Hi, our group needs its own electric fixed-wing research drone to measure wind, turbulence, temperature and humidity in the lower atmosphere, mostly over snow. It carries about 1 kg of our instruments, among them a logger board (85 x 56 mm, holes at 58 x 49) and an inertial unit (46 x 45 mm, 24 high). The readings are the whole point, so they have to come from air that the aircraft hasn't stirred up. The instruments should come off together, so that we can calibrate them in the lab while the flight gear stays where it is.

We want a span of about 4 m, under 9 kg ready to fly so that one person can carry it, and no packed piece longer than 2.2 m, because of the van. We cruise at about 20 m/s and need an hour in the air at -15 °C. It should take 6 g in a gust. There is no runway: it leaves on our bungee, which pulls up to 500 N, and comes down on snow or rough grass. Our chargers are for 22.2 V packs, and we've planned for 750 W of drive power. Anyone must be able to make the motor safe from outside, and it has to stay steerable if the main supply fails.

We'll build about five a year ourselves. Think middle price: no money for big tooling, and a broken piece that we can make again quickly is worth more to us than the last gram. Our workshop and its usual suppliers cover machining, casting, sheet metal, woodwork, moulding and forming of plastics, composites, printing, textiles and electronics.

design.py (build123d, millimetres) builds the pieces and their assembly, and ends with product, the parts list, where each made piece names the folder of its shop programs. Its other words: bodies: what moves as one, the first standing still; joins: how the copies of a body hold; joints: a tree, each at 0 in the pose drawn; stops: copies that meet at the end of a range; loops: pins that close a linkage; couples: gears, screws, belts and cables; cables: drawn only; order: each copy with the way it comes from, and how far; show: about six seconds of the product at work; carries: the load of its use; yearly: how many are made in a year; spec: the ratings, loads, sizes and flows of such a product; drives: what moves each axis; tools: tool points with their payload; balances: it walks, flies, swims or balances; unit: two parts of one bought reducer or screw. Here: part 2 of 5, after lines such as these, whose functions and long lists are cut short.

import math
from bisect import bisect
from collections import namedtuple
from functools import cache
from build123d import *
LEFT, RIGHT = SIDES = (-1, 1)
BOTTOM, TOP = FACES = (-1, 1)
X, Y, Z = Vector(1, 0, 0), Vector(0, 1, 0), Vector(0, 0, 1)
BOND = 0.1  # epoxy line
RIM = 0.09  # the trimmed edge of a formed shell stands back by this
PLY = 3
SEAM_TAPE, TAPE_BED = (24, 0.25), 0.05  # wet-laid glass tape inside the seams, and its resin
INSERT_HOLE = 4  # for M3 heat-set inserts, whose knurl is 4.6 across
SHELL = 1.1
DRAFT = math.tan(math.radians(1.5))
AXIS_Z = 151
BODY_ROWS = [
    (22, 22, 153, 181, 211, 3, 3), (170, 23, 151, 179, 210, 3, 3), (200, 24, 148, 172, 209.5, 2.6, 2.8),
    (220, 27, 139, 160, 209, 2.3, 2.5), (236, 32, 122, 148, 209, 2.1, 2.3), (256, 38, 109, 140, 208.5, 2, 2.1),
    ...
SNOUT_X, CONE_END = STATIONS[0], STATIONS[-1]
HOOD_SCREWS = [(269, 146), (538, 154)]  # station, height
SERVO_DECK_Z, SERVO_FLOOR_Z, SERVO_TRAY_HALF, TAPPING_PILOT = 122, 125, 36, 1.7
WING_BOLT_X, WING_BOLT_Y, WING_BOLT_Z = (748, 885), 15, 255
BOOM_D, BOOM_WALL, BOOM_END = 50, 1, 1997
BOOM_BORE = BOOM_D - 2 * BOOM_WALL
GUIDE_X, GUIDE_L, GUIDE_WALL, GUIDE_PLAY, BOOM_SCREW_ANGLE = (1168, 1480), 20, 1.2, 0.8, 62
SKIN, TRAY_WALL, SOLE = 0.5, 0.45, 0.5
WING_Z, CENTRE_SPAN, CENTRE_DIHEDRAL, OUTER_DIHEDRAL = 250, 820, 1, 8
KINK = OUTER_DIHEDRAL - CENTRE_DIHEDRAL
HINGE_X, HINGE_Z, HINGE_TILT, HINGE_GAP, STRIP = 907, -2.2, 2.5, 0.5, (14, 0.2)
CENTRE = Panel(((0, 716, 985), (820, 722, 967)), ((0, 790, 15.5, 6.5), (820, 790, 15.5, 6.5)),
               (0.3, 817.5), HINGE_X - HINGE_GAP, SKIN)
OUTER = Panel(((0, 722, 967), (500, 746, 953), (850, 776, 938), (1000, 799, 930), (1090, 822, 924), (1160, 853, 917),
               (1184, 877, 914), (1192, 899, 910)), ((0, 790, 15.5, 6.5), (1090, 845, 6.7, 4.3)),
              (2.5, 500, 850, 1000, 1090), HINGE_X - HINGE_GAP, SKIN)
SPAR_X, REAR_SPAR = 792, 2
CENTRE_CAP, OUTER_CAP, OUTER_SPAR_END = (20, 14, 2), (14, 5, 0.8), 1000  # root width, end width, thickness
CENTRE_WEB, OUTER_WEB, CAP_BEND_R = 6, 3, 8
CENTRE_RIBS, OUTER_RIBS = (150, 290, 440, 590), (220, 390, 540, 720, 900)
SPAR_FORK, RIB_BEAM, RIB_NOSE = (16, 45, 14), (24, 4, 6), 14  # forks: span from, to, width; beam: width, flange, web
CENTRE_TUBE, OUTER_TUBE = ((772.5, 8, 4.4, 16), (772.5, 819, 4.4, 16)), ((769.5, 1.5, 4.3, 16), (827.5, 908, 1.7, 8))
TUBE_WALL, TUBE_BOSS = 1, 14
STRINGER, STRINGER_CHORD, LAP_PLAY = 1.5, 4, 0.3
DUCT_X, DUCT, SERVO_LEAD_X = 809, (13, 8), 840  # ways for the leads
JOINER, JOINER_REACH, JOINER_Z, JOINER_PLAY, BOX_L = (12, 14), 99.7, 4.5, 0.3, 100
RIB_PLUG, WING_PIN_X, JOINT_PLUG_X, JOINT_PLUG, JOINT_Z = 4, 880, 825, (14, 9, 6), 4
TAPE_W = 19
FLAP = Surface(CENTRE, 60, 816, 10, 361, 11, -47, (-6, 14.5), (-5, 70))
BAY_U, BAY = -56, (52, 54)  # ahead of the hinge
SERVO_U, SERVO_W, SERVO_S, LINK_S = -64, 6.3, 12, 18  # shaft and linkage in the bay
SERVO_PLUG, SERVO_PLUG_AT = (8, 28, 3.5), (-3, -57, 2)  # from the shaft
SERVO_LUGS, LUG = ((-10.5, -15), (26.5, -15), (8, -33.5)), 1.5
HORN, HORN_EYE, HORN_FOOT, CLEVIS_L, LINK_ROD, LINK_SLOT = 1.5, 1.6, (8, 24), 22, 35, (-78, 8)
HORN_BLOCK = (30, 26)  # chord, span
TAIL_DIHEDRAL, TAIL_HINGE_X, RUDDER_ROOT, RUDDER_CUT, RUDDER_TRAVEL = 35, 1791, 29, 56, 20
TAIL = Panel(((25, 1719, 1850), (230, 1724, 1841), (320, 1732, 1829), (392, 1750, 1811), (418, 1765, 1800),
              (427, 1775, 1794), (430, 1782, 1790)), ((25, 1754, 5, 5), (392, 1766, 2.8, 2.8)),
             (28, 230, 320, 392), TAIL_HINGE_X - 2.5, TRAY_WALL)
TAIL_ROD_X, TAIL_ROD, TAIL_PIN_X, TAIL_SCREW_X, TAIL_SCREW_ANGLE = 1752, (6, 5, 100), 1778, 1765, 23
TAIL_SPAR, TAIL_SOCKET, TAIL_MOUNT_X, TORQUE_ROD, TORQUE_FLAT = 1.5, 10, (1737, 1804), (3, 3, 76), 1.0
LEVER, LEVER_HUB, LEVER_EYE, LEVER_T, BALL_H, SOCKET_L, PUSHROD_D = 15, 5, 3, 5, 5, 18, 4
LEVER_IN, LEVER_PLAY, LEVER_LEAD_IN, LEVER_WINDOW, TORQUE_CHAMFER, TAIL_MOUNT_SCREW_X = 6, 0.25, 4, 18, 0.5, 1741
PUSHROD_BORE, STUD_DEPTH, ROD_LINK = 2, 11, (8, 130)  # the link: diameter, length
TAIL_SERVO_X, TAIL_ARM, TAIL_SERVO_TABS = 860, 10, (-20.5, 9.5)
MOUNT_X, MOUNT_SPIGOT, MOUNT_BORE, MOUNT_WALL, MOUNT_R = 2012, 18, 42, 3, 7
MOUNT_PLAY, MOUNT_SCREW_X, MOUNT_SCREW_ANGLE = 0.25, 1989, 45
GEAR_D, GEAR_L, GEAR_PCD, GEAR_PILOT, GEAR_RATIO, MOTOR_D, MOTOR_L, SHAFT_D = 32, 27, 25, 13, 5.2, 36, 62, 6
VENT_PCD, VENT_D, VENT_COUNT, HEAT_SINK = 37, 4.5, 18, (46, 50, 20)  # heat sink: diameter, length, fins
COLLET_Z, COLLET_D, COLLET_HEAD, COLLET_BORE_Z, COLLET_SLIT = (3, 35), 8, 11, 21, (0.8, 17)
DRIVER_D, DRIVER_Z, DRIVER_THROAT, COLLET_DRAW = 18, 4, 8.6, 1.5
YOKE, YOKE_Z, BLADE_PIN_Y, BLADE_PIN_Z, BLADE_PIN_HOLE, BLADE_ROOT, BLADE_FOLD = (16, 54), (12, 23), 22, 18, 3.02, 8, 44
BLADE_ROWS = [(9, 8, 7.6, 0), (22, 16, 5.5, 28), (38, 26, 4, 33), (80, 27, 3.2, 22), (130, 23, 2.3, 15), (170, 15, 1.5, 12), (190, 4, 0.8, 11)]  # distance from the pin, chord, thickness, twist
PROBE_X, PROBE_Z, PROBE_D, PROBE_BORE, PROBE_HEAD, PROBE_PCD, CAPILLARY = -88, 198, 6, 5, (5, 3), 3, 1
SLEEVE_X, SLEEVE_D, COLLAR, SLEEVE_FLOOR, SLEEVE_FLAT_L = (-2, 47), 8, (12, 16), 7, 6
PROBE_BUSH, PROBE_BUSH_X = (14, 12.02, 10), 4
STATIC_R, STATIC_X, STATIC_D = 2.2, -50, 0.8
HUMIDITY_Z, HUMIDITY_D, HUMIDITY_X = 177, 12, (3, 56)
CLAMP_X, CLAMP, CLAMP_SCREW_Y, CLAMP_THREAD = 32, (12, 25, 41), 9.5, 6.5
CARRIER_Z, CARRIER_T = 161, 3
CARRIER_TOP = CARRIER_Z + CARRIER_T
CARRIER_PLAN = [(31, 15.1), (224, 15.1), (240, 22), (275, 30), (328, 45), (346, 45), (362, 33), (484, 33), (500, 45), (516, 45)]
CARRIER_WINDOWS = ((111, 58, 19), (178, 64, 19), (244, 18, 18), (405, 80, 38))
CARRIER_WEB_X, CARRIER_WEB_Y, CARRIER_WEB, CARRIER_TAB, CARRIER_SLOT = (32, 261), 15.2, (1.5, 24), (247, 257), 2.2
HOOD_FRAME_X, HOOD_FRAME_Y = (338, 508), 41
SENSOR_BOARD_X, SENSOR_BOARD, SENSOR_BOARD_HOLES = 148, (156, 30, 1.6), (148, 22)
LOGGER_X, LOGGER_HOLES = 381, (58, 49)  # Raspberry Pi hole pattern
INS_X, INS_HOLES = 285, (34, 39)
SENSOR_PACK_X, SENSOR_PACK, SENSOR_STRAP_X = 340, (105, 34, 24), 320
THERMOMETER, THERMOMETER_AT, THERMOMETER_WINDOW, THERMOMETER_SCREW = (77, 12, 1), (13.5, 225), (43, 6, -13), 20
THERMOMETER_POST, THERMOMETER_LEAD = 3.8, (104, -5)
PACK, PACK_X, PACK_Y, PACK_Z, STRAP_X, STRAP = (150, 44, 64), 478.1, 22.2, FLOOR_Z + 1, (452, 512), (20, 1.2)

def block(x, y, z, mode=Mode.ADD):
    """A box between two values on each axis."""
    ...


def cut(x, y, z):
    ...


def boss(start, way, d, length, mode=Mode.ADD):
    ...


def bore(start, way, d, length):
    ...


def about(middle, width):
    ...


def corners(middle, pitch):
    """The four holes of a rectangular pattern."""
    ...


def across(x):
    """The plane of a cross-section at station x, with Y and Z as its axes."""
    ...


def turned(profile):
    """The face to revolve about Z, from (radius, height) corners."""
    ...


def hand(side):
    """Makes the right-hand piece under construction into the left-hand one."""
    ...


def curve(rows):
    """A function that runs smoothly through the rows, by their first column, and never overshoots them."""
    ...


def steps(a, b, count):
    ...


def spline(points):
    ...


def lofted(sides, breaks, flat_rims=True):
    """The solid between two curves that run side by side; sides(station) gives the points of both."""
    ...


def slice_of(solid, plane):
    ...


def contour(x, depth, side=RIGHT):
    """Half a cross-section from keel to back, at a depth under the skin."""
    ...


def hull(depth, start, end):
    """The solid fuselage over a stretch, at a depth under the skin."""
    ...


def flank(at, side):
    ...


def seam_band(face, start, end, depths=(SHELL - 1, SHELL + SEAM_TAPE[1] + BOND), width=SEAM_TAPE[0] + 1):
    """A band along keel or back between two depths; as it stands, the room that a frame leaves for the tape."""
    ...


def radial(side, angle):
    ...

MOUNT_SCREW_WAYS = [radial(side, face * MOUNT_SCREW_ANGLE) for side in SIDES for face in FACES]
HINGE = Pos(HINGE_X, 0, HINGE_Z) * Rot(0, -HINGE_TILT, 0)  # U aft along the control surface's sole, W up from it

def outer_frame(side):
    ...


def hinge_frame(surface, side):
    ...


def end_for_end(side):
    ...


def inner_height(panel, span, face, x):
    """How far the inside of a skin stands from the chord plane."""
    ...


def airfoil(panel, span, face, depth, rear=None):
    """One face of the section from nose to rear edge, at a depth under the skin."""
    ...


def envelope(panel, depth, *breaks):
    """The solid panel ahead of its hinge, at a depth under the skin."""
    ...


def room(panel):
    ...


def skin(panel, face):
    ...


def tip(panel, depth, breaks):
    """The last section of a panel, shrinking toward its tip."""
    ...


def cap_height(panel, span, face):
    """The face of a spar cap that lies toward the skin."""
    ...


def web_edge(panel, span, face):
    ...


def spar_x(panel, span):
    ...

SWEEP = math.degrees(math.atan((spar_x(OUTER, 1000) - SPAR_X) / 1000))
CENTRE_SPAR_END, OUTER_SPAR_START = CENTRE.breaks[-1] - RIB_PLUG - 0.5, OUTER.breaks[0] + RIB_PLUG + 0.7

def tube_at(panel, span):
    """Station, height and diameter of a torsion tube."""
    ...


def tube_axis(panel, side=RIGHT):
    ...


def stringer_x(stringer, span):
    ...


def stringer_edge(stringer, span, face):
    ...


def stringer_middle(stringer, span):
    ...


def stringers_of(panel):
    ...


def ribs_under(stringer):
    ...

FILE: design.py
def make_stringer(stringer):
    """Half-lapped into the ribs and bonded to both skins."""
    start, end = stringer.start[1], stringer.end[1]
    along = math.dist(stringer.start, stringer.end) / (end - start)
    low, high = ([((s - start) * along, stringer_edge(stringer, s, face)) for s in steps(start, end, 12)] for face in FACES)
    link = FLAP.bay + LINK_S
    crosses_link = stringer.panel is CENTRE and start < link < end and stringer.start[0] > HINGE_X + LINK_SLOT[0]
    stays = sorted([start, *ribs_under(stringer), *[link] * crosses_link, end])
    with BuildPart() as part:
        with BuildSketch(across(0)):
            with BuildLine():
                for edge in (low, high):
                    Spline(*edge)
                Line(low[0], high[0])
                Line(low[-1], high[-1])
            make_face()
            for span in ribs_under(stringer):
                with Locations(((span - start) * along, stringer_middle(stringer, span) - 10 + BOND)):
                    Rectangle(PLY + LAP_PLAY, 20, mode=Mode.SUBTRACT)
            if crosses_link:
                with Locations((link - start, HINGE_Z + 16)):
                    Rectangle(LINK_SLOT[1], 20, mode=Mode.SUBTRACT)
            for near, far in zip(stays, stays[1:]):
                count = round((far - near - 10) / 44)
                for span in steps(near + 5, far - 5, 2 * count)[1::2] if count else []:
                    depth = stringer_edge(stringer, span, TOP) - stringer_edge(stringer, span, BOTTOM)
                    if depth > 2 * STRINGER_CHORD + 3:
                        with Locations(((span - start) * along, stringer_middle(stringer, span))):
                            SlotOverall((far - near - 10) / count - 8, math.floor(depth - 2 * STRINGER_CHORD), mode=Mode.SUBTRACT)
        extrude(amount=STRINGER / 2, both=True)
    return part.part


def make_centre_cap():
    """Tapers from the middle, where it is bent to the dihedral."""
    root, _, thick = CENTRE_CAP
    rise = CENTRE_SPAR_END * math.sin(math.radians(CENTRE_DIHEDRAL))
    with BuildPart() as part:
        with BuildSketch(across(0)):
            Polygon((-CENTRE_SPAR_END, rise), (0, 0), (CENTRE_SPAR_END, rise), (CENTRE_SPAR_END, rise + thick), (0, thick), (-CENTRE_SPAR_END, rise + thick), align=None)
        extrude(amount=root, both=True)
        with BuildSketch():
            Polygon(*cap_outline(), align=None)
        extrude(amount=30, both=True, mode=Mode.INTERSECT)
    return part.part


def cap_outline():
    root, end, _ = CENTRE_CAP
    edge = [(end / 2, -CENTRE_SPAR_END), (root / 2, -60), (root / 2, 60), (end / 2, CENTRE_SPAR_END)]
    return edge + [(-x, -y) for x, y in edge]


def make_outer_cap():
    root, end, thick = OUTER_CAP
    with BuildPart() as part:
        with BuildSketch():
            Polygon((root / 2, OUTER_SPAR_START), (end / 2, OUTER_SPAR_END), (-end / 2, OUTER_SPAR_END), (-root / 2, OUTER_SPAR_START), align=None)
        extrude(amount=thick / 2, both=True)
    return part.part


def outer_spar_frame(side):
    return outer_frame(side) * Pos(SPAR_X, 0, 0) * Rot(0, 0, -side * SWEEP) * end_for_end(side)


def outer_cap_frame(side, face):
    taper = math.degrees(math.atan((cap_height(OUTER, 1000, face) - cap_height(OUTER, 0, face)) * math.cos(math.radians(SWEEP)) / 1000))
    return outer_spar_frame(side) * Pos(0, 0, face * (cap_height(OUTER, 0, face) - OUTER_CAP[2] / 2)) * Rot(face * taper, 0, 0)


def make_centre_web():
    """Runs from its fork in the centre rib to the joiner box; the ribs are half-lapped into it."""
    with BuildPart() as part:
        block(about(0, CENTRE_WEB), (SPAR_FORK[0] + BOND, CENTRE_SPAN - BOX_L - 2 - BOND), [web_edge(CENTRE, 0, face) for face in FACES])
        for span in CENTRE_RIBS:
            cut(about(0, CENTRE_WEB), about(span, PLY + BOND), (JOINER_Z, 30))
    return part.part


def lap_height(panel, span):
    return JOINER_Z if panel is CENTRE else (web_edge(panel, span, TOP) + web_edge(panel, span, BOTTOM)) / 2


def make_outer_web():
    along = 1 / math.cos(math.radians(SWEEP))
    start, end = BOX_L + 2.2, OUTER_SPAR_END - 2
    with BuildPart() as part:
        with BuildSketch(across(0)):
            Polygon(*((s * along, web_edge(OUTER, s, face)) for s, face in ((start, BOTTOM), (end, BOTTOM), (end, TOP), (start, TOP))), align=None)
            with Locations(*((span * along, lap_height(OUTER, span) + 10) for span in OUTER_RIBS)):
                Rectangle(PLY + 0.3, 20, mode=Mode.SUBTRACT)
        extrude(amount=OUTER_WEB / 2, both=True)
    return part.part


def rear_spar_x(panel):
    return panel.rear - 0.5 - REAR_SPAR / 2 - 2.5 * (panel is TAIL)


def strip_spar(panel, x, start, end):
    """A flat spar between the skins, at station x."""
    low, high = ([(s, face * (min(inner_height(panel, s, face, x + dx) for dx in about(0, REAR_SPAR)) - BOND)) for s in steps(start, end, 12)] for face in FACES)
    with BuildSketch(across(0)) as outline:
        with BuildLine():
            for edge in (low, high):
                Line(edge[0], edge[-1]) if max(abs(z - edge[0][1] - (edge[-1][1] - edge[0][1]) * k / 12) for k, (_, z) in enumerate(edge)) < 0.02 else Spline(*edge)
            Line(low[0], high[0])
            Line(low[-1], high[-1])
        make_face()
    return outline.sketch


def make_rear_spar(panel):
    """Closes the panel ahead of the hinge."""
    start = 0.5 if panel is CENTRE else panel.breaks[0] + RIB_PLUG + BOND
    with BuildPart() as part:
        extrude(strip_spar(panel, rear_spar_x(panel), start, panel.breaks[-1] - RIB_PLUG - BOND), REAR_SPAR / 2, both=True)
        if panel is CENTRE:
            cut((-5, 5), about(FLAP.bay + LINK_S, LINK_SLOT[1]), (HINGE_Z + 7, 20))
    return part.part


def make_rib(panel, span):
    nose, middle, lap = curve(panel.plan)(span)[0], spar_x(panel, span), lap_height(panel, span)
    root, end, _ = CENTRE_CAP if panel is CENTRE else OUTER_CAP
    cap = root + 0.6 if panel is CENTRE else root + (end - root) * span / OUTER_SPAR_END + 1
    web = CENTRE_WEB + BOND if panel is CENTRE else OUTER_WEB + 0.3
    section_at = span + PLY / 2
    with BuildPart() as part:
        extrude(slice_of(room(panel), Plane.XZ.offset(-section_at)).moved(Pos(0, -span, 0)), PLY, dir=-Y)
        block((nose + RIB_NOSE, rear_spar_x(panel) - REAR_SPAR / 2 - BOND), (-PLY, PLY), (-30, 30), Mode.INTERSECT)
        for face in FACES:
            cut(about(middle, cap), (-PLY, PLY), (web_edge(panel, section_at, face), face * 30))
        cut(about(middle, web), (-PLY, PLY), (-30, lap + BOND))
        for stringer in stringers_of(panel):
            if span in ribs_under(stringer):
                cut(about(stringer_x(stringer, span), STRINGER + LAP_PLAY), (-PLY, PLY), (stringer_middle(stringer, span), 30))
        x, z, d = tube_at(panel, span)
        with BuildSketch(Plane.XZ):
            with Locations((x, z)):
                Circle((d + (2 * BOND if panel is CENTRE else LAP_PLAY)) / 2)
            if panel is CENTRE:
                with Locations((DUCT_X, JOINT_Z)):
                    SlotOverall(*DUCT)
            if span in (CENTRE_RIBS[1], *OUTER_RIBS[:2]):
                with Locations((SERVO_LEAD_X + 0.5, JOINT_Z - 1)):
                    Circle(3.5)
        extrude(amount=PLY, both=True, mode=Mode.SUBTRACT)
    return part.part


def make_centre_rib():
    """One beam from the front bolts to the rear ones. It passes between the spar caps and bears on them, and has a fork for each web."""
    (fork_floor, fork_end, fork), (width, flange, web) = SPAR_FORK, RIB_BEAM
    (front, rear), (tube_root, tube_way) = WING_BOLT_X, tube_axis(CENTRE)
    between_caps, dihedral = [web_edge(CENTRE, 0, face) for face in FACES], Rot(CENTRE_DIHEDRAL, 0, 0)
    with BuildPart() as part:
        block((CENTRE.plan[0][1] + RIB_NOSE, rear_spar_x(CENTRE) - REAR_SPAR / 2 - BOND), (-1, 5), (-20, 30))
        block((front - 3, rear + 3), (-1, width / 2), (-20, 30))
        for x in WING_BOLT_X:
            boss((x, WING_BOLT_Y, -20), Z, 17, 50)
        block(about(tube_root.X, CENTRE_TUBE[0][3] + 4), (0, tube_root.Y + TUBE_BOSS + 6), (-20, 30))
        add(envelope(CENTRE, SKIN + BOND, -5, 40).moved(dihedral), mode=Mode.INTERSECT)
        with Locations(dihedral):
            block(about(SPAR_X, fork), (0, fork_end), between_caps)
            cut(about(SPAR_X, CENTRE_WEB + 2 * BOND), (fork_floor, fork_end), (-20, 30))
            for face, edge in zip(FACES, between_caps):
                cut(about(SPAR_X, CENTRE_CAP[0] + 0.6), (-5, fork_end), (edge, face * 30))
        bore(tube_root.rotate(Axis.X, CENTRE_DIHEDRAL) - Y * BOND, tube_way.rotate(Axis.X, CENTRE_DIHEDRAL), CENTRE_TUBE[0][3] + 2 * BOND, 40)
        with BuildSketch(Plane.XZ.offset(-web / 2)) as pocket:
            Polygon(*((x, face * (inner_height(CENTRE, 0, face, x) - flange)) for face in FACES for x in (SPAR_X + 13, rear - 12)[::face]), align=None)
            fillet(pocket.vertices(), 2)
        extrude(amount=width, dir=Y, mode=Mode.SUBTRACT)
        with BuildSketch(Plane.XZ):
            with Locations((DUCT_X + 3, JOINT_Z)):
                SlotOverall(*DUCT)
        extrude(amount=width, both=True, mode=Mode.SUBTRACT)
        with Locations(*((x, WING_BOLT_Y, 30) for x in WING_BOLT_X)):
            CounterBoreHole(2.75, 4.75, 30 + WING_Z - WING_BOLT_Z)
        split(bisect_by=Plane.XZ, keep=Keep.BOTTOM)
        mirror(about=Plane.XZ)
    return part.part


def joiner_box(start, end, panel):
    """The socket between the caps in which a joiner slides."""
    with BuildPart() as box:
        with BuildSketch(across(SPAR_X)):
            near, far = sorted((start, end))
            Polygon(*((s, web_edge(panel, s, face)) for s, face in ((near, BOTTOM), (far, BOTTOM), (far, TOP), (near, TOP))), align=None)
        extrude(amount=JOINER[0] / 2 + 1.8, both=True)
    return box.part


def joiner_socket(start, end):
    cut(about(SPAR_X, JOINER[0] + JOINER_PLAY), (start, end), about(JOINER_Z, JOINER[1] + JOINER_PLAY))


def make_end_rib(panel, side):
    """Closes a panel at the wing joint, with its joiner box and the seats of torsion tube, pin and plug."""
    joint, way = (CENTRE_SPAN, -1) if panel is CENTRE else (0, 1)
    skin_end = panel.breaks[-1 if panel is CENTRE else 0]
    mitre = Pos(0, joint, 0) * Rot(-way * KINK / 2, 0, 0)
    outer = mitre * Rot(KINK / 2, 0, 0)
    (x, z, d), along = tube_at(panel, joint), tube_axis(panel)[1].normalized() * way
    with BuildPart() as part:
        add(envelope(panel, 0, *sorted((skin_end, joint - way * 2))))
        add(envelope(panel, SKIN + BOND, *sorted((skin_end, skin_end + way * RIB_PLUG))))
        add(joiner_box(joint + way * 4, joint + way * (BOX_L + 2), panel))
        boss(Vector(x, joint, z) + along * 4, along, d + 2, TUBE_BOSS - 4)
        bore(Vector(x, joint, z) - along * 4, along, d + 2 * BOND, TUBE_BOSS + 5)
        with Locations(outer):
            block(about(JOINT_PLUG_X, JOINT_PLUG[0] + 4), (way * 4, way * JOINT_PLUG[1]), about(JOINT_Z, JOINT_PLUG[2] + 3))
            block(about(WING_PIN_X, 7), (way * 4, way * 12), about(JOINT_Z, 7))
        with Locations(mitre):
            cut((600, 1000), (-way * 10, way * BOND / 2), (-30, 30))
        joiner_socket(joint - way * 5, joint + way * BOX_L)
        with Locations(outer):
            cut(about(JOINT_PLUG_X, JOINT_PLUG[0] + BOND), (-12, 12), about(JOINT_Z, JOINT_PLUG[2] + BOND))
        pin = outer * Pos(WING_PIN_X, -15, JOINT_Z)
        bore(pin.position, Plane(outer).y_dir, 3.2 if panel is CENTRE else 3 + BOND, 30)
        hand(side)
    return part.part


def joiner_frame(way):
    """One arm of the joiner, in the joint's plane of symmetry."""
    return Rot(0, 0, way * KINK / 2) * Pos(0, JOINER_Z)


def make_joiner():
    half = JOINER[1] / 2
    ends = [[(joiner_frame(way) * Pos(way * JOINER_REACH, z)).position for z in (-half, half)] for way in SIDES]
    knees = [(0, (JOINER_Z + z) / math.cos(math.radians(KINK / 2))) for z in (-half, half)]
    with BuildPart() as part:
        with BuildSketch() as outline:
            Polygon(ends[0][0], knees[0], *ends[1], knees[1], ends[0][1], align=None)
            chamfer([v for v in outline.vertices() if abs(v.X) > 50], 1.5)
            fillet([v for v in outline.vertices() if abs(v.X) < 1], 30)
            for way in SIDES:
                with Locations(*(joiner_frame(way) * Pos(way * x, 0) for x in (40, 76))):
                    SlotOverall(28, 7, mode=Mode.SUBTRACT)
        extrude(amount=JOINER[0] / 2, both=True)
    return part.part


def make_joint_tape():
    """Wraps the joint from the hinge strip round the nose to the hinge; it keeps the outer panel on its joiner, and snow off the plug."""
    def section(frame, span):
        at, low_end, high_end = CENTRE_SPAN - TAPE_W / 2, HINGE_X - STRIP[0] / 2 - 0.5, CENTRE.rear - 0.5
        nose = [[(x, span, z) for x, _, z in airfoil(CENTRE, at, BOTTOM, d, low_end)[:0:-1] + airfoil(CENTRE, at, TOP, d, high_end)] for d in (-0.14, -0.3)]
        return Wire([spline(nose[0]), Edge.make_line(nose[0][-1], nose[1][-1]), spline(nose[1][::-1]), Edge.make_line(nose[1][0], nose[0][0])]).moved(frame)

    with BuildPart() as part:
        extrude(Face(section(Rot(KINK / 2, 0, 0), TAPE_W / 2)), TAPE_W, dir=-Plane(Rot(KINK / 2, 0, 0)).y_dir)
        split(bisect_by=Plane.XZ, keep=Keep.BOTTOM)
        mirror(about=Plane.XZ)
    return part.part


def make_wing_tip(side):
    root, end = OUTER.breaks[-1], OUTER.plan[-1][0]
    with BuildPart() as part:
        add(tip(OUTER, 0, (root, 1160, 1184, end)))
        add(envelope(OUTER, SKIN + BOND, root - RIB_PLUG, root))
        add(tip(OUTER, 1.1, (root + 1.2, 1155)), mode=Mode.SUBTRACT)
        cut((834, 872), (root - RIB_PLUG, root + 2), (-1.6, 3.2))  # lets the powder out
        hand(side)
    return part.part


def wedge(panel, start, end, lean, depth):
    """The solid behind the hinge, reaching below its sole, at a depth under the skin."""
    def section(span):
        top = [(HINGE.inverse() * Pos(x, span, inner_height(panel, span, TOP, x) + SKIN - depth)).position for x in steps(HINGE_X - 8, curve(panel.plan)(span)[1] + 6, 5)]
        base = [top[-1], Vector(top[-1].X + 2, span, -8), Vector(top[0].X, span, -8), top[0]]
        return Wire([spline(top), *(Edge.make_line(a, b) for a, b in zip(base, base[1:]))])

    def limits(w):
        front = HINGE_GAP + depth / math.cos(math.radians(lean)) + (w - SOLE) * math.tan(math.radians(lean))
        inset = depth + (w - SOLE) * 2 * DRAFT
        return Wire.make_polygon([(front, start + inset, w), (150, start + inset, w), (150, end - inset, w), (front, end - inset, w)])

    return (Solid.make_loft([section(s) for s in steps(start - 2, end + 2, 6)]) & Solid.make_loft([limits(-6), limits(20)], ruled=True)).solid()


def horn_slot(surface):
    with BuildSketch() as slot:
        with Locations((sum(HORN_FOOT) / 2, surface.bay + LINK_S)):
            SlotOverall(HORN_FOOT[1] - HORN_FOOT[0] + 2, HORN + 2 * BOND)
    return slot.sketch


def make_control_shell(surface, side):
    """The formed top of a flap or aileron; its front wall leans back by 5° more than the upward travel."""
    with BuildPart() as part:
        add(wedge(*surface[:4], 0))
        split(bisect_by=Plane.XY.offset(SOLE + RIM))
        add(wedge(*surface[:4], TRAY_WALL), mode=Mode.SUBTRACT)
        extrude(horn_slot(surface), 30, mode=Mode.SUBTRACT)
        hand(side)
    return part.part


def make_control_sole(surface):
    edge = [(curve(surface.panel.plan)(s)[1] - HINGE_X, s) for s in steps(surface.start, surface.end, 8)]
    with BuildPart() as part:
        with BuildSketch():
            with BuildLine():
                Polyline(edge[-1], (HINGE_GAP, surface.end), (HINGE_GAP, surface.start), edge[0])
                Line(edge[0], edge[-1]) if surface is FLAP else Spline(*edge)
            make_face()
        extrude(amount=SOLE)
    return part.part


def overturned(side, thickness):
    """Turns a flat right-hand piece over for the left side."""
    return Pos(0, 0, thickness) * Rot(180, 0, 0) if side == LEFT else Location()


def make_hinge_strip(surface):
    """Aramid cloth along the underside: the elastic hinge and the gap's seal."""
    with BuildPart() as part:
        block(about(0, STRIP[0]), (surface.start, surface.end - 2), (0, STRIP[1]))
    return part.part


def make_centre_trailing_edge():
    with BuildPart() as part:
        add(wedge(CENTRE, -3, FLAP.start - 2, 0, 0))
        block((0, CENTRE.plan[0][2] - HINGE_X - 3), (-3, FLAP.start), (0, 20), Mode.INTERSECT)
        block((-0.4, 2), (-2, FLAP.start - 4), (1.2, 10.5))
        with BuildSketch(Plane.XZ.offset(-2)):
            Polygon((-1, 2.2), (2, 1.3), (56, 1.3), (56, 2.8), (25, 7.5), (-1, 9.5), align=None)
        extrude(amount=FLAP.start - 8, dir=Y, mode=Mode.SUBTRACT)
        split(bisect_by=Plane(Rot(90 - CENTRE_DIHEDRAL, 0, 0)).moved(HINGE.inverse()), keep=Keep.BOTTOM)
    with BuildPart() as both:
        add(part.part.moved(Rot(CENTRE_DIHEDRAL, 0, 0) * HINGE))
        mirror(about=Plane.XZ)
    return both.part


def make_horn(surface):
    front, back = HORN_FOOT
    u, w = surface.eye
    roof = inner_height(surface.panel, surface.bay, TOP, HINGE_X + 3) + SKIN - HINGE_Z + 0.4
    with BuildPart() as part:
        with BuildSketch(Plane.XZ):
            Polygon((front, SOLE), (back, SOLE), (back, roof - 3), (front + 2, w + 2), (u, w + 2.4), (u, w - 2.4), (front - 4, roof), (front, roof), align=None)
            with Locations(surface.eye):
                Circle(2.4)
        extrude(amount=HORN / 2, both=True)
        bore((u, -HORN, w), Y, HORN_EYE, 2 * HORN)
    return part.part


def make_horn_block(surface, side):
    """Fills the hollow surface round the horn: its slot takes the horn's foot, and it is bonded to sole and shell."""
    middle = surface.bay + LINK_S
    with BuildPart() as part:
        add(wedge(surface.panel, *about(middle, HORN_BLOCK[1]), surface.lean, TRAY_WALL + BOND))
        block((0, HORN_BLOCK[0]), about(middle, HORN_BLOCK[1]), (SOLE + BOND, 30), Mode.INTERSECT)
        cut((HORN_FOOT[0] - BOND, HORN_FOOT[1] + BOND), about(middle, HORN + 2 * BOND), (0, 30))
        hand(side)
    return part.part


def make_servo_frame(surface, side):
    """Bonded between the skins round the servo's window; printed to the skins' curve"""
    u, s = about(BAY_U, BAY[0] - 4), about(surface.bay, BAY[1] - 4)
    seat = SERVO_W + LUG / 2
    with BuildPart() as part:
        block(about(BAY_U, BAY[0] + 5), about(surface.bay, BAY[1] + 5), (-2, 30))
        cut(u, s, (-2, 30))
        for (du, ds), reach in zip(SERVO_LUGS, ((-6, 3, -3.5, 3.5), (-3, 6, -3.5, 3.5), (-3.5, 3.5, -4, 3))):
            at = Vector(SERVO_U + du, surface.bay + SERVO_S + ds, seat)
            block((at.X + reach[0], at.X + reach[1]), (at.Y + reach[2], at.Y + reach[3]), (seat, 30))
            bore(at, Z, TAPPING_PILOT, 30)
        cut((BAY_U, 0), about(surface.bay + LINK_S, LINK_SLOT[1]), (7.5, 30))
        cut(about(SERVO_U + SERVO_PLUG_AT[0], SERVO_PLUG[0] + 2), (s[0] - 5, s[0] + 1), (3, 30))
        add(room(surface.panel).moved(HINGE.inverse()), mode=Mode.INTERSECT)
        hand(side)
    return part.part


def make_servo_cover():
    with BuildPart() as part:
        with BuildSketch():
            RectangleRounded(BAY[0] - 0.6, BAY[1] - 0.6, 3)
        extrude(amount=SKIN)
    return part.part


def make_link_fairing(surface, side):
    top, middle = SERVO_W + surface.arm + 6.5, surface.bay + LINK_S
    with BuildPart() as part:
        with BuildSketch(Plane.XY.offset(8)):
            with Locations((LINK_SLOT[0] - 6, middle)):
                SlotOverall(100, LINK_SLOT[1] + 5, align=(Align.MIN, Align.CENTER))
        extrude(amount=top - 8)
        fillet(part.edges().group_by(Axis.Z)[-1], 2)
        cut((-18, 30), about(middle, 20), (0, 30))
        cut((LINK_SLOT[0] + 1, 0), about(middle, LINK_SLOT[1]), (0, top - 1.2))
        add(envelope(surface.panel, -BOND - 0.07).moved(HINGE.inverse()), mode=Mode.SUBTRACT)
        hand(side)
    return part.part


def servo_frame(surface, side):
    return hinge_frame(surface, side) * Pos(SERVO_U, side * (surface.bay + SERVO_S), SERVO_W)


def link_frames(surface, side):
    """The pins of a linkage, at the servo's arm and at the horn, with X along the rod."""
    turn = math.radians(surface.arm_angle)
    pins = [(SERVO_U + surface.arm * math.sin(turn), SERVO_W + surface.arm * math.cos(turn)), surface.eye]
    slope = math.degrees(math.atan2(pins[1][1] - pins[0][1], pins[1][0] - pins[0][0]))
    return [hinge_frame(surface, side) * Pos(u, side * (surface.bay + LINK_S), w) * Rot(0, 180 * k - slope, 0) for k, (u, w) in enumerate(pins)]


def link_rod_frame(surface, side):
    first, second = link_frames(surface, side)
    return first * Pos(((second.position - first.position).length + LINK_ROD) / 2, 0, 0) * Rot(0, 90, 0)


# ---------------------------------------------------------------- tail pieces

BOOM = Pos(0, 0, AXIS_Z)
LEVER_S = LEVER_IN + LEVER_T / 2
BALL = (Rot(TAIL_DIHEDRAL, 0, 0) * Pos(TAIL_HINGE_X, LEVER_IN - BALL_H / 2, -LEVER)).position


def tail_frame(side):
    """The tail's section is symmetric: the left half is the right half turned about the boom."""
    return BOOM * Rot(TAIL_DIHEDRAL if side == RIGHT else 180 - TAIL_DIHEDRAL, 0, 0)


def lever_frame(side):
    return BOOM * Rot(side * TAIL_DIHEDRAL, 0, 0) * Pos(TAIL_HINGE_X, side * LEVER_S, 0)


def make_tail_skin(face):
    with BuildPart() as part:
        add(skin(TAIL, face))
    return part.part


TAIL_SPAR_X = TAIL_ROD_X + (TAIL_SOCKET + TAIL_SPAR) / 2 + BOND


def make_tail_spar():
    with BuildPart() as part:
        extrude(strip_spar(TAIL, TAIL_SPAR_X, TAIL.breaks[0] + RIB_PLUG + BOND, TAIL.breaks[-1] - RIB_PLUG - BOND), TAIL_SPAR / 2, both=True)
    return part.part

def make_tail_root(side):
    """Sits on the boom, holds the tail rod and the pin, and has an ear on top for its screw."""
    root, (rod_d, _, rod_end) = TAIL.breaks[0], TAIL_ROD
    way = radial(RIGHT, side * TAIL_SCREW_ANGLE)
    with BuildPart() as part:
        block((1700, TAIL.rear - 2), (root, root + RIB_PLUG), (-10, 10))
        block(about(TAIL_ROD_X, TAIL_SOCKET), (root, rod_end + 2), (-10, 10))
        add(room(TAIL), mode=Mode.INTERSECT)
        add(envelope(TAIL, 0, 22, root))
        cut((TAIL.rear - 2, 1800), (0, root), (-10, 10))
        with BuildSketch(across(TAIL_SCREW_X - 7)):
            Circle(BOOM_D / 2 + 1.7)
            Polygon((0, 0), (40, 0), (40, side * 40 * math.tan(math.radians(TAIL_SCREW_ANGLE + 10))), align=None, mode=Mode.INTERSECT)
        extrude(amount=14)
        bore((1700, 0, 0), X, BOOM_D + 2 * BOND, 100)
        bore((TAIL_ROD_X, 0, 0), Y, rod_d + BOND, rod_end)
        bore((TAIL_PIN_X, 0, 0), Y, 3 + BOND, 40)
        bore((TAIL_SCREW_X, 0, 0), way, 3.4, 28)
    return part.part


def make_tail_tip():
    root = TAIL.breaks[-1]
    with BuildPart() as part:
        add(tip(TAIL, 0, (root, 418, 427, TAIL.plan[-1][0])))
        add(envelope(TAIL, TAIL.wall + BOND, root - RIB_PLUG, root))
        bore((TAIL_HINGE_X, root, 0), Y, 1.2, 6)
    return part.part


def rudder_section(span, depth, skirt=0):
    """The top half of a ruddervator's section: a round nose about the hinge and a wedge."""
    radius = inner_height(TAIL, span, TOP, TAIL_HINGE_X) + TAIL.wall - 0.3
    chord = curve(TAIL.plan)(span)[1] - TAIL_HINGE_X
    slope = math.asin(radius / chord)
    at = lambda turn: (TAIL_HINGE_X - (radius - depth) * math.cos(turn), span, (radius - depth) * math.sin(turn))
    edge = TAIL_HINGE_X + chord - depth / math.sin(slope)
    arc = [at(0), at(math.pi / 4), at(math.pi / 2 + slope)]
    rest = [arc[2], (edge + skirt / math.tan(slope), span, -skirt)] + [(arc[0][0] - skirt / 10, span, -skirt)] * (skirt > 0) + [arc[0]]
    return Wire([Edge.make_three_point_arc(*arc), *(Edge.make_line(a, b) for a, b in zip(rest, rest[1:]))])


def rudder_half(start, end, depth, skirt=0):
    return Solid.make_loft([rudder_section(span, depth, skirt) for span in steps(start, end, 6 if end - start > 100 else 2)])


RUDDER_SKIN = (RUDDER_CUT, TAIL.breaks[-1] - 3)


def make_ruddervator_skin(face):
    with BuildPart() as part:
        add(rudder_half(RUDDER_SKIN[0] - 4, RUDDER_SKIN[1] + 4, 0, 1))
        block((1700, 1900), (RUDDER_SKIN[0] + RIM, RUDDER_SKIN[1] - RIM), (RIM, 10), Mode.INTERSECT)
        add(rudder_half(RUDDER_SKIN[0] - 4, RUDDER_SKIN[1] + 4, TAIL.wall, 1), mode=Mode.SUBTRACT)
        if face == BOTTOM:
            mirror(about=Plane.XY, mode=Mode.REPLACE)
    return part.part


def make_ruddervator_tape():
    """Laps the skins' seam inside the round nose."""
    def section(span):
        radius = inner_height(TAIL, span, TOP, TAIL_HINGE_X) - 0.3 - TAPE_BED
        a, b = ([(TAIL_HINGE_X - r * math.cos(turn), span, r * math.sin(turn)) for turn in (-1.5, 0, 1.5)] for r in (radius, radius - SEAM_TAPE[1]))
        return Wire([Edge.make_three_point_arc(*a), Edge.make_line(a[2], b[2]), Edge.make_three_point_arc(*b[::-1]), Edge.make_line(b[0], a[0])])

    with BuildPart() as part:
        add(Solid.make_loft([section(span) for span in steps(TORQUE_ROD[2] + 3, RUDDER_SKIN[1] - 9, 6)]))
    return part.part


def rudder_plug(start, end, depth):
    """A full section with a blunt trailing edge."""
    def section(span):
        radius = inner_height(TAIL, span, TOP, TAIL_HINGE_X) + TAIL.wall - 0.3
        chord = curve(TAIL.plan)(span)[1] - TAIL_HINGE_X
        slope = math.asin(radius / chord)
        touch = [(TAIL_HINGE_X + (radius - depth) * math.sin(slope), span, f * (radius - depth) * math.cos(slope)) for f in FACES]
        edge = [(TAIL_HINGE_X + chord - (depth + 0.35) / math.sin(slope), span, f * 0.35) for f in FACES]
        lines = [touch[1], edge[1], edge[0], touch[0]]
        return Wire([Edge.make_three_point_arc(touch[0], (TAIL_HINGE_X - radius + depth, span, 0), touch[1]), *(Edge.make_line(a, b) for a, b in zip(lines, lines[1:]))])
    return Solid.make_loft([section(start), section(end)], ruled=True)


def make_ruddervator_root(side):
    """Cut back to clear the boom; the torque rod is bonded in it with its flat up."""
    d, _, end = TORQUE_ROD
    with BuildPart() as part:
        add(rudder_plug(RUDDER_ROOT, RUDDER_CUT, 0))
        add(rudder_plug(RUDDER_CUT, end + 2, TAIL.wall + BOND))
        with BuildSketch():
            Polygon((TAIL_HINGE_X + 14, RUDDER_ROOT), (1860, RUDDER_ROOT), (1860, RUDDER_CUT + 2), align=None)
        extrude(amount=10, both=True, mode=Mode.SUBTRACT)
        bore((TAIL_HINGE_X, RUDDER_ROOT, 0), Y, d + BOND, end - 20 - RUDDER_ROOT)
        with BuildSketch(Plane((TAIL_HINGE_X, end + 2, 0), x_dir=X, z_dir=-Y)):
            Circle((d + BOND) / 2)
            with Locations((0, side * (TORQUE_FLAT + BOND / 2 + 1))):
                Rectangle(4, 2, mode=Mode.SUBTRACT)
        extrude(amount=23, mode=Mode.SUBTRACT)
    return part.part


def make_ruddervator_end():
    end = RUDDER_SKIN[1]
    with BuildPart() as part:
        add(rudder_plug(end - 8, end, TAIL.wall + BOND))
        add(rudder_plug(end, TAIL.breaks[-1] - 0.4, 0))
        bore((TAIL_HINGE_X, end - 2, 0), Y, 1.05, 6)
    return part.part


TORQUE_FLATS = ((0, LEVER_IN + LEVER_T - TORQUE_ROD[1]), (TORQUE_ROD[2] - TORQUE_ROD[1] - 21, TORQUE_ROD[2] - TORQUE_ROD[1]))


def make_torque_rod():
    d, start, end = TORQUE_ROD
    with BuildPart() as part:
        boss((0, 0, 0), Y, d, end - start)
        chamfer(part.edges().filter_by(GeomType.CIRCLE), TORQUE_CHAMFER)
        for flat in TORQUE_FLATS:
            cut((TORQUE_FLAT, d), flat, (-d, d))
    return part.part


def make_lever():
    """On the torque rod's flat by a set screw from above; M2 for the ball link."""
    with BuildPart() as part:
        with BuildSketch(Plane.XZ):
            with BuildLine():
                lean = math.asin((LEVER_HUB - LEVER_EYE) / LEVER)
                hub, eye = ([(r * s * math.cos(lean), z - r * math.sin(lean)) for s in SIDES] for r, z in ((LEVER_HUB, 0), (LEVER_EYE, -LEVER)))
                ThreePointArc(hub[0], (0, LEVER_HUB), hub[1])
                ThreePointArc(eye[0], (0, -LEVER - LEVER_EYE), eye[1])
                Line(hub[0], eye[0])
                Line(hub[1], eye[1])
            make_face()
        extrude(amount=LEVER_T / 2, both=True)
        with Locations(*(Plane(Y * side * LEVER_T / 2, z_dir=Y * side) for side in SIDES)):
            CounterSinkHole(TORQUE_ROD[0] / 2 + 0.01, LEVER_LEAD_IN / 2, counter_sink_angle=90)
        bore((0, -LEVER_T, -LEVER), Y, 2, 2 * LEVER_T)
        bore(-Z, Z, 2.5, LEVER_HUB + 2)
        bore((0, 0, 0), -Z, 2.05, 2)
    return part.part


def make_tail_mount():
    """Sockets for tail rods and pins, and inserts for the screws. Each lever slides forward into a fork, which stops it on the torque rod's
    axis and holds the ruddervator both ways. Two screws place it in the boom before epoxy is wicked into the gap."""
    (front, rear), radius = TAIL_MOUNT_X, BOOM_BORE / 2 - BOND
    span, ear, screw = radial(RIGHT, TAIL_DIHEDRAL), radial(RIGHT, TAIL_DIHEDRAL + TAIL_SCREW_ANGLE), radial(RIGHT, BOOM_SCREW_ANGLE)
    cradle = LEVER_HUB + 0.15
    with BuildPart() as part:
        boss((front, 0, 0), X, BOOM_D, rear - front)
        bore((front, 0, 0), X, 2 * radius - 2.6, rear - front)
        with Locations(Rot(TAIL_DIHEDRAL, 0, 0)):
            block(about(TAIL_ROD_X, 12), (-5, 30), (-5.5, 5.5))
            block((TAIL_ROD_X, TAIL_HINGE_X + 6), (-5, 30), (-3.5, 3.5))
        with BuildSketch(Plane(X * TAIL_HINGE_X + span * LEVER_S, x_dir=X, z_dir=-span)):
            Circle(cradle)
            Polygon((-cradle, 0), (-cradle - 1.5, -cradle), (12, -cradle), (12, cradle), (0, cradle), align=None)
        extrude(amount=LEVER_T / 2 + LEVER_PLAY, both=True, mode=Mode.SUBTRACT)
        boss(X * TAIL_SCREW_X + ear * 16, ear, 8, 10)
        boss(X * TAIL_MOUNT_SCREW_X + screw * (radius - 6), screw, 5.6, 8)
        cut((front, rear), (-30, 0), (-30, 30))
        for x, d, depth in ((TAIL_ROD_X, TAIL_ROD[0] + 0.15, TAIL_ROD[1] - 0.3), (TAIL_PIN_X, 3.15, 12), (TAIL_HINGE_X, TORQUE_ROD[0] + 0.2, TORQUE_ROD[1] - 0.3)):
            bore(X * x + span * depth, span, d, 30)
        bore(X * TAIL_SCREW_X + ear * 15, ear, INSERT_HOLE, 10)
        bore(X * TAIL_MOUNT_SCREW_X + screw * (radius - 6), screw, TAPPING_PILOT, 8)
        mirror(about=Plane.XZ)
        revolve(turned([(0, front), (radius - 0.5, front), (radius, front + 0.5), (radius, rear), (0, rear)]).rotate(Axis.Y, 90).rotate(Axis.X, 50), Axis.X, mode=Mode.INTERSECT)
        bore((TAIL_HINGE_X, 0, radius - 4), Z, LEVER_WINDOW, 10)
    return part.part


def make_pushrod():
    """Aluminium as the boom is, so that the cold shortens both alike."""
    length = PUSHROD_X[1] - PUSHROD_X[0]
    with BuildPart() as part:
        add(make_tube(PUSHROD_D, PUSHROD_BORE, length))
        for end, way in ((0, Z), (length, -Z)):
            bore(Z * end, way, PUSHROD_BORE + BOND, STUD_DEPTH + 1)
    return part.part


def make_rod_link():
    """This length of acetal gives the pushrod the thermal growth of the plastic pod, so that the trim holds in the cold; M2 at both ends."""
    d, length = ROD_LINK
    with BuildPart() as part:
        boss((0, 0, 0), Z, d, length)
        for end, way in ((0, Z), (length, -Z)):
            bore(Z * end, way, 2, STUD_DEPTH + 1)
            bore(Z * end, way, 1.6, STUD_DEPTH + 2)
    return part.part


def tail_servo_frame(side):
    return Pos(TAIL_SERVO_X, side * (BALL.Y + TAIL_ARM), SERVO_FLOOR_Z)


def ball_frames(side):
    """The balls of a pushrod, at the servo and at the lever, with Z toward the screw's head and X along the rod."""
    rear = lever_frame(side) * Pos(0, -side * (LEVER_T + BALL_H) / 2, -LEVER) * Rot(side * 90, 0, 0) * Rot(0, 0, 180)
    return [Pos(TAIL_SERVO_X, side * BALL.Y, AXIS_Z + BALL.Z), rear]


# ---------------------------------------------------------------- drive

DRIVE = Pos(MOUNT_X, 0, AXIS_Z) * Rot(0, 90, 0)  # Z aft along the shaft
MOUNT_RIM = MOUNT_X - BOOM_END
GEAR_FACE = -MOUNT_WALL
MOTOR_FACE = GEAR_FACE - GEAR_L
GEAR_SCREWS = [place.position for place in PolarLocations(GEAR_PCD / 2, 4, 45)]
VENTS = [place.position for place in PolarLocations(VENT_PCD / 2, VENT_COUNT)]
BEARING_Z = (GEAR_FACE - 3, GEAR_FACE - 11)  # two 686


def make_motor_mount():
    """A cup that four M2.5 hold in the boom's end, and that comes out with the motor; its floor has the gear's standard face, 4 x M3 on 25."""
    front, spigot = -MOUNT_RIM - MOUNT_SPIGOT, (BOOM_BORE - MOUNT_PLAY) / 2
    with BuildPart() as part:
        revolve(turned([(0, 0), (BOOM_D / 2, 0), (BOOM_D / 2, -MOUNT_RIM), (spigot, -MOUNT_RIM), (spigot, front + 1), (spigot - 1, front),
                        (MOUNT_BORE / 2, front), (MOUNT_BORE / 2, GEAR_FACE), (0, GEAR_FACE)]), Axis.Z)
        fillet(part.edges().group_by(Axis.Z)[-1], MOUNT_R)
        for at, d in [(Vector(), GEAR_PILOT), *((at, 3.4) for at in GEAR_SCREWS), *((at, VENT_D) for at in VENTS)]:
            bore(at, -Z, d, MOUNT_WALL)
        for way in MOUNT_SCREW_WAYS:
            bore(Z * (MOUNT_SCREW_X - MOUNT_X), way.rotate(Axis.Y, -90), 2.5, BOOM_D)
    return part.part


def make_gear_housing():
    with BuildPart() as part:
        revolve(turned([(3.3, -0.5), (GEAR_PILOT / 2 - 0.02, -0.5), (GEAR_PILOT / 2 - 0.02, GEAR_FACE), (GEAR_D / 2, GEAR_FACE), (GEAR_D / 2, MOTOR_FACE),
                        (13, MOTOR_FACE), (13, BEARING_Z[1] - 5), (6.5, BEARING_Z[1] - 5), (6.5, BEARING_Z[0]), (3.3, BEARING_Z[0])]), Axis.Z)
        for at in GEAR_SCREWS:
            bore(at + Z * GEAR_FACE, -Z, 3, 7)
    return part.part


def make_gear_bearing():
    with BuildPart() as part:
        revolve(turned([(3.02, 0), (4.1, 0), (4.1, -0.4), (5.6, -0.4), (5.6, 0), (6.5, 0), (6.5, -5), (5.6, -5), (5.6, -4.6), (4.1, -4.6), (4.1, -5), (3.02, -5)]), Axis.Z)
    return part.part


def make_gear_output():
    """Shaft, planet carrier and three planets."""
    with BuildPart() as part:
        boss((0, 0, COLLET_BORE_Z - 1), -Z, SHAFT_D, COLLET_BORE_Z - 1 - BEARING_Z[1] + 5.1)
        boss((0, 0, BEARING_Z[1] - 5.1), -Z, 24, 3)
        with Locations((0, 0, BEARING_Z[1] - 8.1)):
            with PolarLocations(8, 3):
                Cylinder(4.9, 7, align=(Align.CENTER, Align.CENTER, Align.MAX))
    return part.part


def make_motor_stator():
    rear = MOTOR_FACE - MOTOR_L
    with BuildPart() as part:
        revolve(turned([(2.55, MOTOR_FACE), (MOTOR_D / 2 - 1, MOTOR_FACE), (MOTOR_D / 2, MOTOR_FACE - 1), (MOTOR_D / 2, rear + 1), (MOTOR_D / 2 - 1, rear),
                        (2.55, rear), (2.55, rear + 6), (8.5, rear + 6), (8.5, MOTOR_FACE - 6), (2.55, MOTOR_FACE - 6)]), Axis.Z)
    return part.part


def make_heat_sink():
    """A finned sleeve on the motor's case, in the air that runs down the boom."""
    d, length, fins = HEAT_SINK
    with BuildPart() as part:
        with BuildSketch(Plane.XY.offset(MOTOR_FACE - 8)):
            Circle(MOTOR_D / 2 + 0.8)
            with PolarLocations(d / 2 - 3, fins):
                Rectangle(6, 0.8)
            Circle((MOTOR_D + BOND) / 2, mode=Mode.SUBTRACT)
        extrude(amount=-length)
    return part.part


def make_motor_rotor():
    """Magnet and shaft, with the sun pinion."""
    with BuildPart() as part:
        boss((0, 0, MOTOR_FACE + 1), -Z, 5, MOTOR_L)
        boss((0, 0, MOTOR_FACE - 6.2), -Z, 16, MOTOR_L - 12.4)
        boss((0, 0, MOTOR_FACE + 1), Z, 6, 6.5)
    return part.part


def cone(z):
    """The point of the taper that collet and driver share."""
    return (COLLET_HEAD - (COLLET_HEAD - DRIVER_THROAT) * (z - COLLET_Z[0]) / (YOKE_Z[0] - COLLET_Z[0])) / 2, z


def collet_profile():
    """The cone ends short of the yoke, so that the nut can draw it in."""
    (front, rear), radius, step = COLLET_Z, COLLET_D / 2, YOKE_Z[0] - COLLET_DRAW
    return [(radius - 0.8, rear), (radius, rear - 0.8), (radius, step), cone(step), cone(front)]


def make_collet():
    """The nut draws its slit cone into the driver, which closes it on the shaft; M8."""
    front, rear = COLLET_Z
    with BuildPart() as part:
        revolve(turned([(0, rear), *collet_profile(), (0, front)]), Axis.Z)
        bore((0, 0, front), Z, SHAFT_D, COLLET_BORE_Z - front)
        cut((-10, 10), about(0, COLLET_SLIT[0]), (front, COLLET_SLIT[1]))
    return part.part


def make_prop_driver():
    with BuildPart() as part:
        revolve(turned([cone(DRIVER_Z), (DRIVER_D / 2 - 1, DRIVER_Z), (DRIVER_D / 2, DRIVER_Z + 1), (DRIVER_D / 2, YOKE_Z[0]), cone(YOKE_Z[0])]), Axis.Z)
    return part.part


YOKE_FLOOR = BLADE_PIN_Z - BLADE_ROOT / 2 - 0.05


def yoke_slots():
    with BuildSketch(Plane.XY.offset(YOKE_FLOOR)) as slots:
        with Locations(*((0, side * (BLADE_PIN_Y - BLADE_ROOT / 2 - 0.05 + 8)) for side in SIDES)):
            RectangleRounded(BLADE_ROOT + 0.15, 16, 1.6)
    return slots.sketch


def make_yoke():
    """Takes two blade roots of 8 mm on 3 mm pins; a slot's floor stops the blade open, its end wall folded."""
    with BuildPart() as part:
        with BuildSketch(Plane.XY.offset(YOKE_Z[0])):
            RectangleRounded(*YOKE, 2)
            Circle(COLLET_D / 2 + 0.05, mode=Mode.SUBTRACT)
        extrude(amount=YOKE_Z[1] - YOKE_Z[0])
        extrude(yoke_slots(), 20, mode=Mode.SUBTRACT)
        for side in SIDES:
            bore((-YOKE[0], side * BLADE_PIN_Y, BLADE_PIN_Z), X, BLADE_PIN_HOLE, 2 * YOKE[0])
    return part.part


def make_blade():
    def section(radius):
        chord, thick, twist = curve(tuple(BLADE_ROWS))(radius)
        return Wire([Edge.make_ellipse(chord / 2, thick / 2, Plane((0, radius, 0), x_dir=X.rotate(Axis.Y, -twist), z_dir=Y))])

    with BuildPart() as part:
        with BuildSketch(across(0)):
            Circle(BLADE_ROOT / 2)
            Rectangle(BLADE_ROWS[0][0], BLADE_ROOT, align=(Align.MIN, Align.CENTER))
        extrude(amount=BLADE_ROOT / 2, both=True)
        chamfer([e for face in part.faces().filter_by(Axis.X) for e in face.edges() if e.center().Y < BLADE_ROWS[0][0] - 0.1], 1.1)
        for start, end in ((BLADE_ROWS[0][0], 38), (38, 150), (150, BLADE_ROWS[-1][0])):
            add(Solid.make_loft([section(radius) for radius in steps(start, end, 3)]))
        bore((-BLADE_ROOT, 0, 0), X, 3.1, 2 * BLADE_ROOT)
    return part.part


BLADE_SHOULDER, BLADE_THREAD = YOKE[0] + 0.1, 4.5


def make_blade_screw():
    """The blade turns on its ground shoulder, and the lock nut is tightened against that, not on the yoke."""
    with BuildPart() as part:
        add(make_screw(2, BLADE_SHOULDER + BLADE_THREAD, 5, 2))
        boss((0, 0, 0), -Z, 2.98, BLADE_SHOULDER)
    return part.part


def blade_pin_frame(side):
    return DRIVE * end_for_end(side) * Pos(0, BLADE_PIN_Y, BLADE_PIN_Z)


# ---------------------------------------------------------------- sensor hood

PROBE = Pos(0, 0, PROBE_Z) * Rot(0, 90, 0)  # Z aft along the probe
PROBE_PORTS = [Vector(), *(place.position for place in PolarLocations(PROBE_PCD / 2, 4))]
STATIC_PORT = PolarLocations(STATIC_R, 1, 45).locations[0].position
PROBE_SHAFT_X = (PROBE_X + PROBE_HEAD[0], SLEEVE_X[1] - SLEEVE_FLOOR)
CAPILLARY_X = PROBE_X + PROBE_HEAD[0]
TUBE_ENDS = [SLEEVE_X[1] + reach for reach in (14, 7, 7, 7, 7, 14)]  # staggered to give the hoses room
THERMOMETER_FRAME = Pos(THERMOMETER_AT[0], THERMOMETER[2] / 2, THERMOMETER_AT[1]) * Rot(90, 0, 0)


def probe_head_profile():
    nose, spigot = PROBE_HEAD
    return [(0.9, PROBE_X), (PROBE_D / 2, PROBE_X + 2.1), (PROBE_D / 2, PROBE_X + nose), (PROBE_BORE / 2 - 0.02, PROBE_X + nose), (PROBE_BORE / 2 - 0.02, PROBE_X + nose + spigot)]


def make_probe_head():
    """A 90 degree cone with one port in the middle and four round it."""
    with BuildPart() as part:
        revolve(turned([(0, PROBE_X), *probe_head_profile(), (0, PROBE_X + sum(PROBE_HEAD))]), Axis.Z)
        for at in PROBE_PORTS:
            bore(at + Z * PROBE_X, Z, CAPILLARY + 0.05, sum(PROBE_HEAD))
    return part.part


def make_probe_shaft():
    """Its bore gathers the static pressure from two ports."""
    with BuildPart() as part:
        boss(Z * PROBE_SHAFT_X[0], Z, PROBE_D, PROBE_SHAFT_X[1] - PROBE_SHAFT_X[0])
        bore(Z * PROBE_SHAFT_X[0], Z, PROBE_BORE, PROBE_SHAFT_X[1] - PROBE_SHAFT_X[0])
        bore((0, -PROBE_D, STATIC_X), Y, STATIC_D, 2 * PROBE_D)
    return part.part


def sleeve_profile():
    (front, rear), (collar_d, collar_l) = SLEEVE_X, COLLAR
    return [(SLEEVE_D / 2 - 0.5, rear), (SLEEVE_D / 2 - 0.01, rear - 0.5), (SLEEVE_D / 2 - 0.01, front + collar_l), (collar_d / 2 - 0.01, front + collar_l), (collar_d / 2 - 0.01, front + 2), (collar_d / 2 - 2, front)]


SLEEVE_FLAT = SLEEVE_D / 2 - 0.4


def make_probe_sleeve():
    """The probe's 8 mm shank, keyed by a flat; the six tubes pass through its floor."""
    front, rear = SLEEVE_X
    with BuildPart() as part:
        revolve(turned([(0, rear), *sleeve_profile(), (0, front)]), Axis.Z)
        bore(Z * front, Z, PROBE_D + 0.05, rear - front - SLEEVE_FLOOR)
        cut((-5, 5), (SLEEVE_FLAT, 5), about(CLAMP_X + CLAMP[0] / 2, SLEEVE_FLAT_L))
        for at in (*PROBE_PORTS, STATIC_PORT):
            bore(at + Z * rear, -Z, CAPILLARY + 0.05, SLEEVE_FLOOR + 1)
    return part.part


def make_probe_clamp():
    middle = CLAMP_X + CLAMP[0] / 2
    with BuildPart() as part:
        block(about(middle, CLAMP[0]), about(0, CLAMP[1]), (CARRIER_TOP, CARRIER_TOP + CLAMP[2]))
        chamfer(part.edges().filter_by(Axis.X).group_by(Axis.Z)[-1], 3.5)
        for z, d in ((PROBE_Z, SLEEVE_D), (HUMIDITY_Z, HUMIDITY_D + 0.1)):
            bore((CLAMP_X, 0, z), X, d, CLAMP[0])
            bore((middle, 0, z), Y, 3, CLAMP[1])
        for side in SIDES:
            bore((middle, side * CLAMP_SCREW_Y, CARRIER_TOP), Z, 3, CLAMP_THREAD)
            bore((middle, side * CLAMP_SCREW_Y, CARRIER_TOP), Z, 2.5, CLAMP_THREAD + 1)
    return part.part


def carrier_holes():
    """Clearance holes, tapped holes and dowel holes."""
    plain = [(CLAMP_X + CLAMP[0] / 2, side * CLAMP_SCREW_Y) for side in SIDES] + [(x, side * HOOD_FRAME_Y) for x in HOOD_FRAME_X for side in SIDES]
    ins = corners(INS_X, INS_HOLES)
    return plain, corners(SENSOR_BOARD_X, SENSOR_BOARD_HOLES) + corners(LOGGER_X, LOGGER_HOLES) + [ins[0], ins[3]], ins[1:3]


def make_carrier():
    plain, tapped, dowelled = carrier_holes()
    with BuildPart() as part:
        with BuildSketch(Plane.XY.offset(CARRIER_Z)) as plan:
            Polygon(*((x, -y) for x, y in CARRIER_PLAN), *CARRIER_PLAN[::-1], align=None)
            fillet(plan.vertices(), 3)
            for x, length, width in CARRIER_WINDOWS:
                with Locations((x, 0)):
                    RectangleRounded(length, width, 5, mode=Mode.SUBTRACT)
            with Locations(*((SENSOR_STRAP_X, side * (SENSOR_PACK[1] / 2 + 1.5)) for side in SIDES)):
                Rectangle(STRAP[0] + 1, 3, mode=Mode.SUBTRACT)
            with Locations(*((sum(CARRIER_TAB) / 2, side * (CARRIER_WEB_Y - BOND + CARRIER_SLOT / 2)) for side in SIDES)):
                Rectangle(CARRIER_TAB[1] - CARRIER_TAB[0] + 2 * BOND, CARRIER_SLOT, mode=Mode.SUBTRACT)
            with Locations(*plain):
                Circle(1.7, mode=Mode.SUBTRACT)
            with Locations(*tapped):
                Circle(1.25, mode=Mode.SUBTRACT)
            with Locations(*dowelled):
                Circle(1, mode=Mode.SUBTRACT)
        extrude(amount=CARRIER_T)
    return part.part


def make_carrier_web():
    """Bonded along the edge of the carrier's neck, and keyed into the plate at the inertial unit."""
    (front, rear), (thick, height), step = CARRIER_WEB_X, CARRIER_WEB, CARRIER_PLAN[1][0] - 2
    top, deck = CARRIER_Z + height, CARRIER_TOP + BOND
    with BuildPart() as part:
        with BuildSketch(Plane.XZ):
            Polygon((front, CARRIER_Z), (step, CARRIER_Z), (step, deck), (CARRIER_TAB[0], deck), (CARRIER_TAB[0], CARRIER_Z), (CARRIER_TAB[1], CARRIER_Z),
                    (CARRIER_TAB[1], deck), (rear, deck), (rear, top), (front + 50, top), (front, deck + 6), align=None)
            with Locations((rear - 91, (deck + top) / 2)):
                with GridLocations(19, 0, 9, 1):
                    Circle(6.5, mode=Mode.SUBTRACT)
        extrude(amount=thick / 2, both=True)
    return part.part


def make_hood_frame(number):
    """An arch that ties the hood's halves and carries the carrier; the rear one (1) has the tongues for the rear screws."""
    x = HOOD_FRAME_X[number]
    stretch = (x - 10, x + 45 * number + 10)
    with BuildPart() as part:
        block(about(x, 5), (-80, 80), (CARRIER_TOP, 220))
        if number:
            block((x - 2.5, HOOD_SCREWS[1][0] + 7), (-80, 80), about(HOOD_SCREWS[1][1] + 2, 18))
        add(hull(SHELL + 7, *stretch), mode=Mode.SUBTRACT)
        for side in SIDES:
            block(about(x, 10), (side * (HOOD_FRAME_Y - 4.5), side * 80), (CARRIER_TOP, CARRIER_TOP + 7))
        add(hull(SHELL + BOND, *stretch), mode=Mode.INTERSECT)
        add(seam_band(TOP, *stretch), mode=Mode.SUBTRACT)
        for side in SIDES:
            bore((x, side * HOOD_FRAME_Y, CARRIER_TOP), Z, INSERT_HOLE, 5.5)
            if number:
                place = flank(HOOD_SCREWS[1], side)
                bore(place.origin, -place.z_dir, INSERT_HOLE, 9)
    return part.part


def nose(depth):
    """The blunt end of the snout."""
    mid, reach = BODY_ROWS[0][3], SNOUT_X - 2 - depth

    def sides(turn):
        wide, high = 1 - 0.5 * (1 - math.cos(turn)), 1 - 0.15 * (1 - math.cos(turn))
        return [[(SNOUT_X - reach * math.sin(turn) / math.sin(1.4), y * wide, mid + (z - mid) * high) for _, y, z in contour(SNOUT_X, depth, side)] for side in SIDES]
    return lofted(sides, (0, 1.4))


def make_nose_cap():
    """Its bush is the carrier's front support: the probe's collar  slides as the hood grows and shrinks."""
    with BuildPart() as part:
        add(nose(0))
        extrude(slice_of(hull(SHELL + BOND, SNOUT_X, 100), across(SNOUT_X + 0.01)).moved(Pos(-0.01, 0, 0)), 8, dir=X)
        add(nose(2.6), mode=Mode.SUBTRACT)
        extrude(nose(2.6).faces().sort_by(Axis.X)[-1], 9, dir=X, mode=Mode.SUBTRACT)
        boss((PROBE_BUSH_X, 0, PROBE_Z), X, PROBE_BUSH[0] + 3.4, PROBE_BUSH[2])
        bore((PROBE_BUSH_X, 0, PROBE_Z), X, PROBE_BUSH[0] + BOND, 30)
        bore((-5, 0, PROBE_Z), X, COLLAR[0] + 0.4, 20)
        bore((-5, 0, HUMIDITY_Z), X, HUMIDITY_D + 0.6, 20)
    return part.part


def make_thermometer_post():
    x, foot = THERMOMETER_AT[0] + THERMOMETER_SCREW, THERMOMETER_AT[1] - THERMOMETER[1] / 2 - 1
    with BuildPart() as part:
        with BuildSketch(Plane.XY.offset(205)):
            with Locations((x + 14, 0)):
                SlotOverall(44, 9)
        extrude(amount=foot - 205)
        block(about(x, 9), (THERMOMETER[2] / 2, THERMOMETER[2] / 2 + THERMOMETER_POST), (foot, THERMOMETER_AT[1] + 4))
        add(hull(-BOND, SNOUT_X, 100), mode=Mode.SUBTRACT)
        bore((x, 0, THERMOMETER_AT[1]), Y, 2.4, 5)
    return part.part


def make_thermometer_board():
    """A frame that guards the fine wire; its rear end is the plug's tongue."""
    length, width, x = THERMOMETER_WINDOW
    with BuildPart() as part:
        with BuildSketch():
            RectangleRounded(*THERMOMETER[:2], 2)
            with Locations((x, 0)):
                RectangleRounded(length, width, 1, mode=Mode.SUBTRACT)
            with Locations((THERMOMETER_SCREW, 0)):
                Circle(1.2, mode=Mode.SUBTRACT)
        extrude(amount=THERMOMETER[2])
    return part.part


def make_board(size, holes):
    with BuildPart() as part:
        with BuildSketch():
            RectangleRounded(*size[:2], 2)
            with Locations(*corners(0, holes)):
                Circle(1.35, mode=Mode.SUBTRACT)
        extrude(amount=size[2])
    return part.part
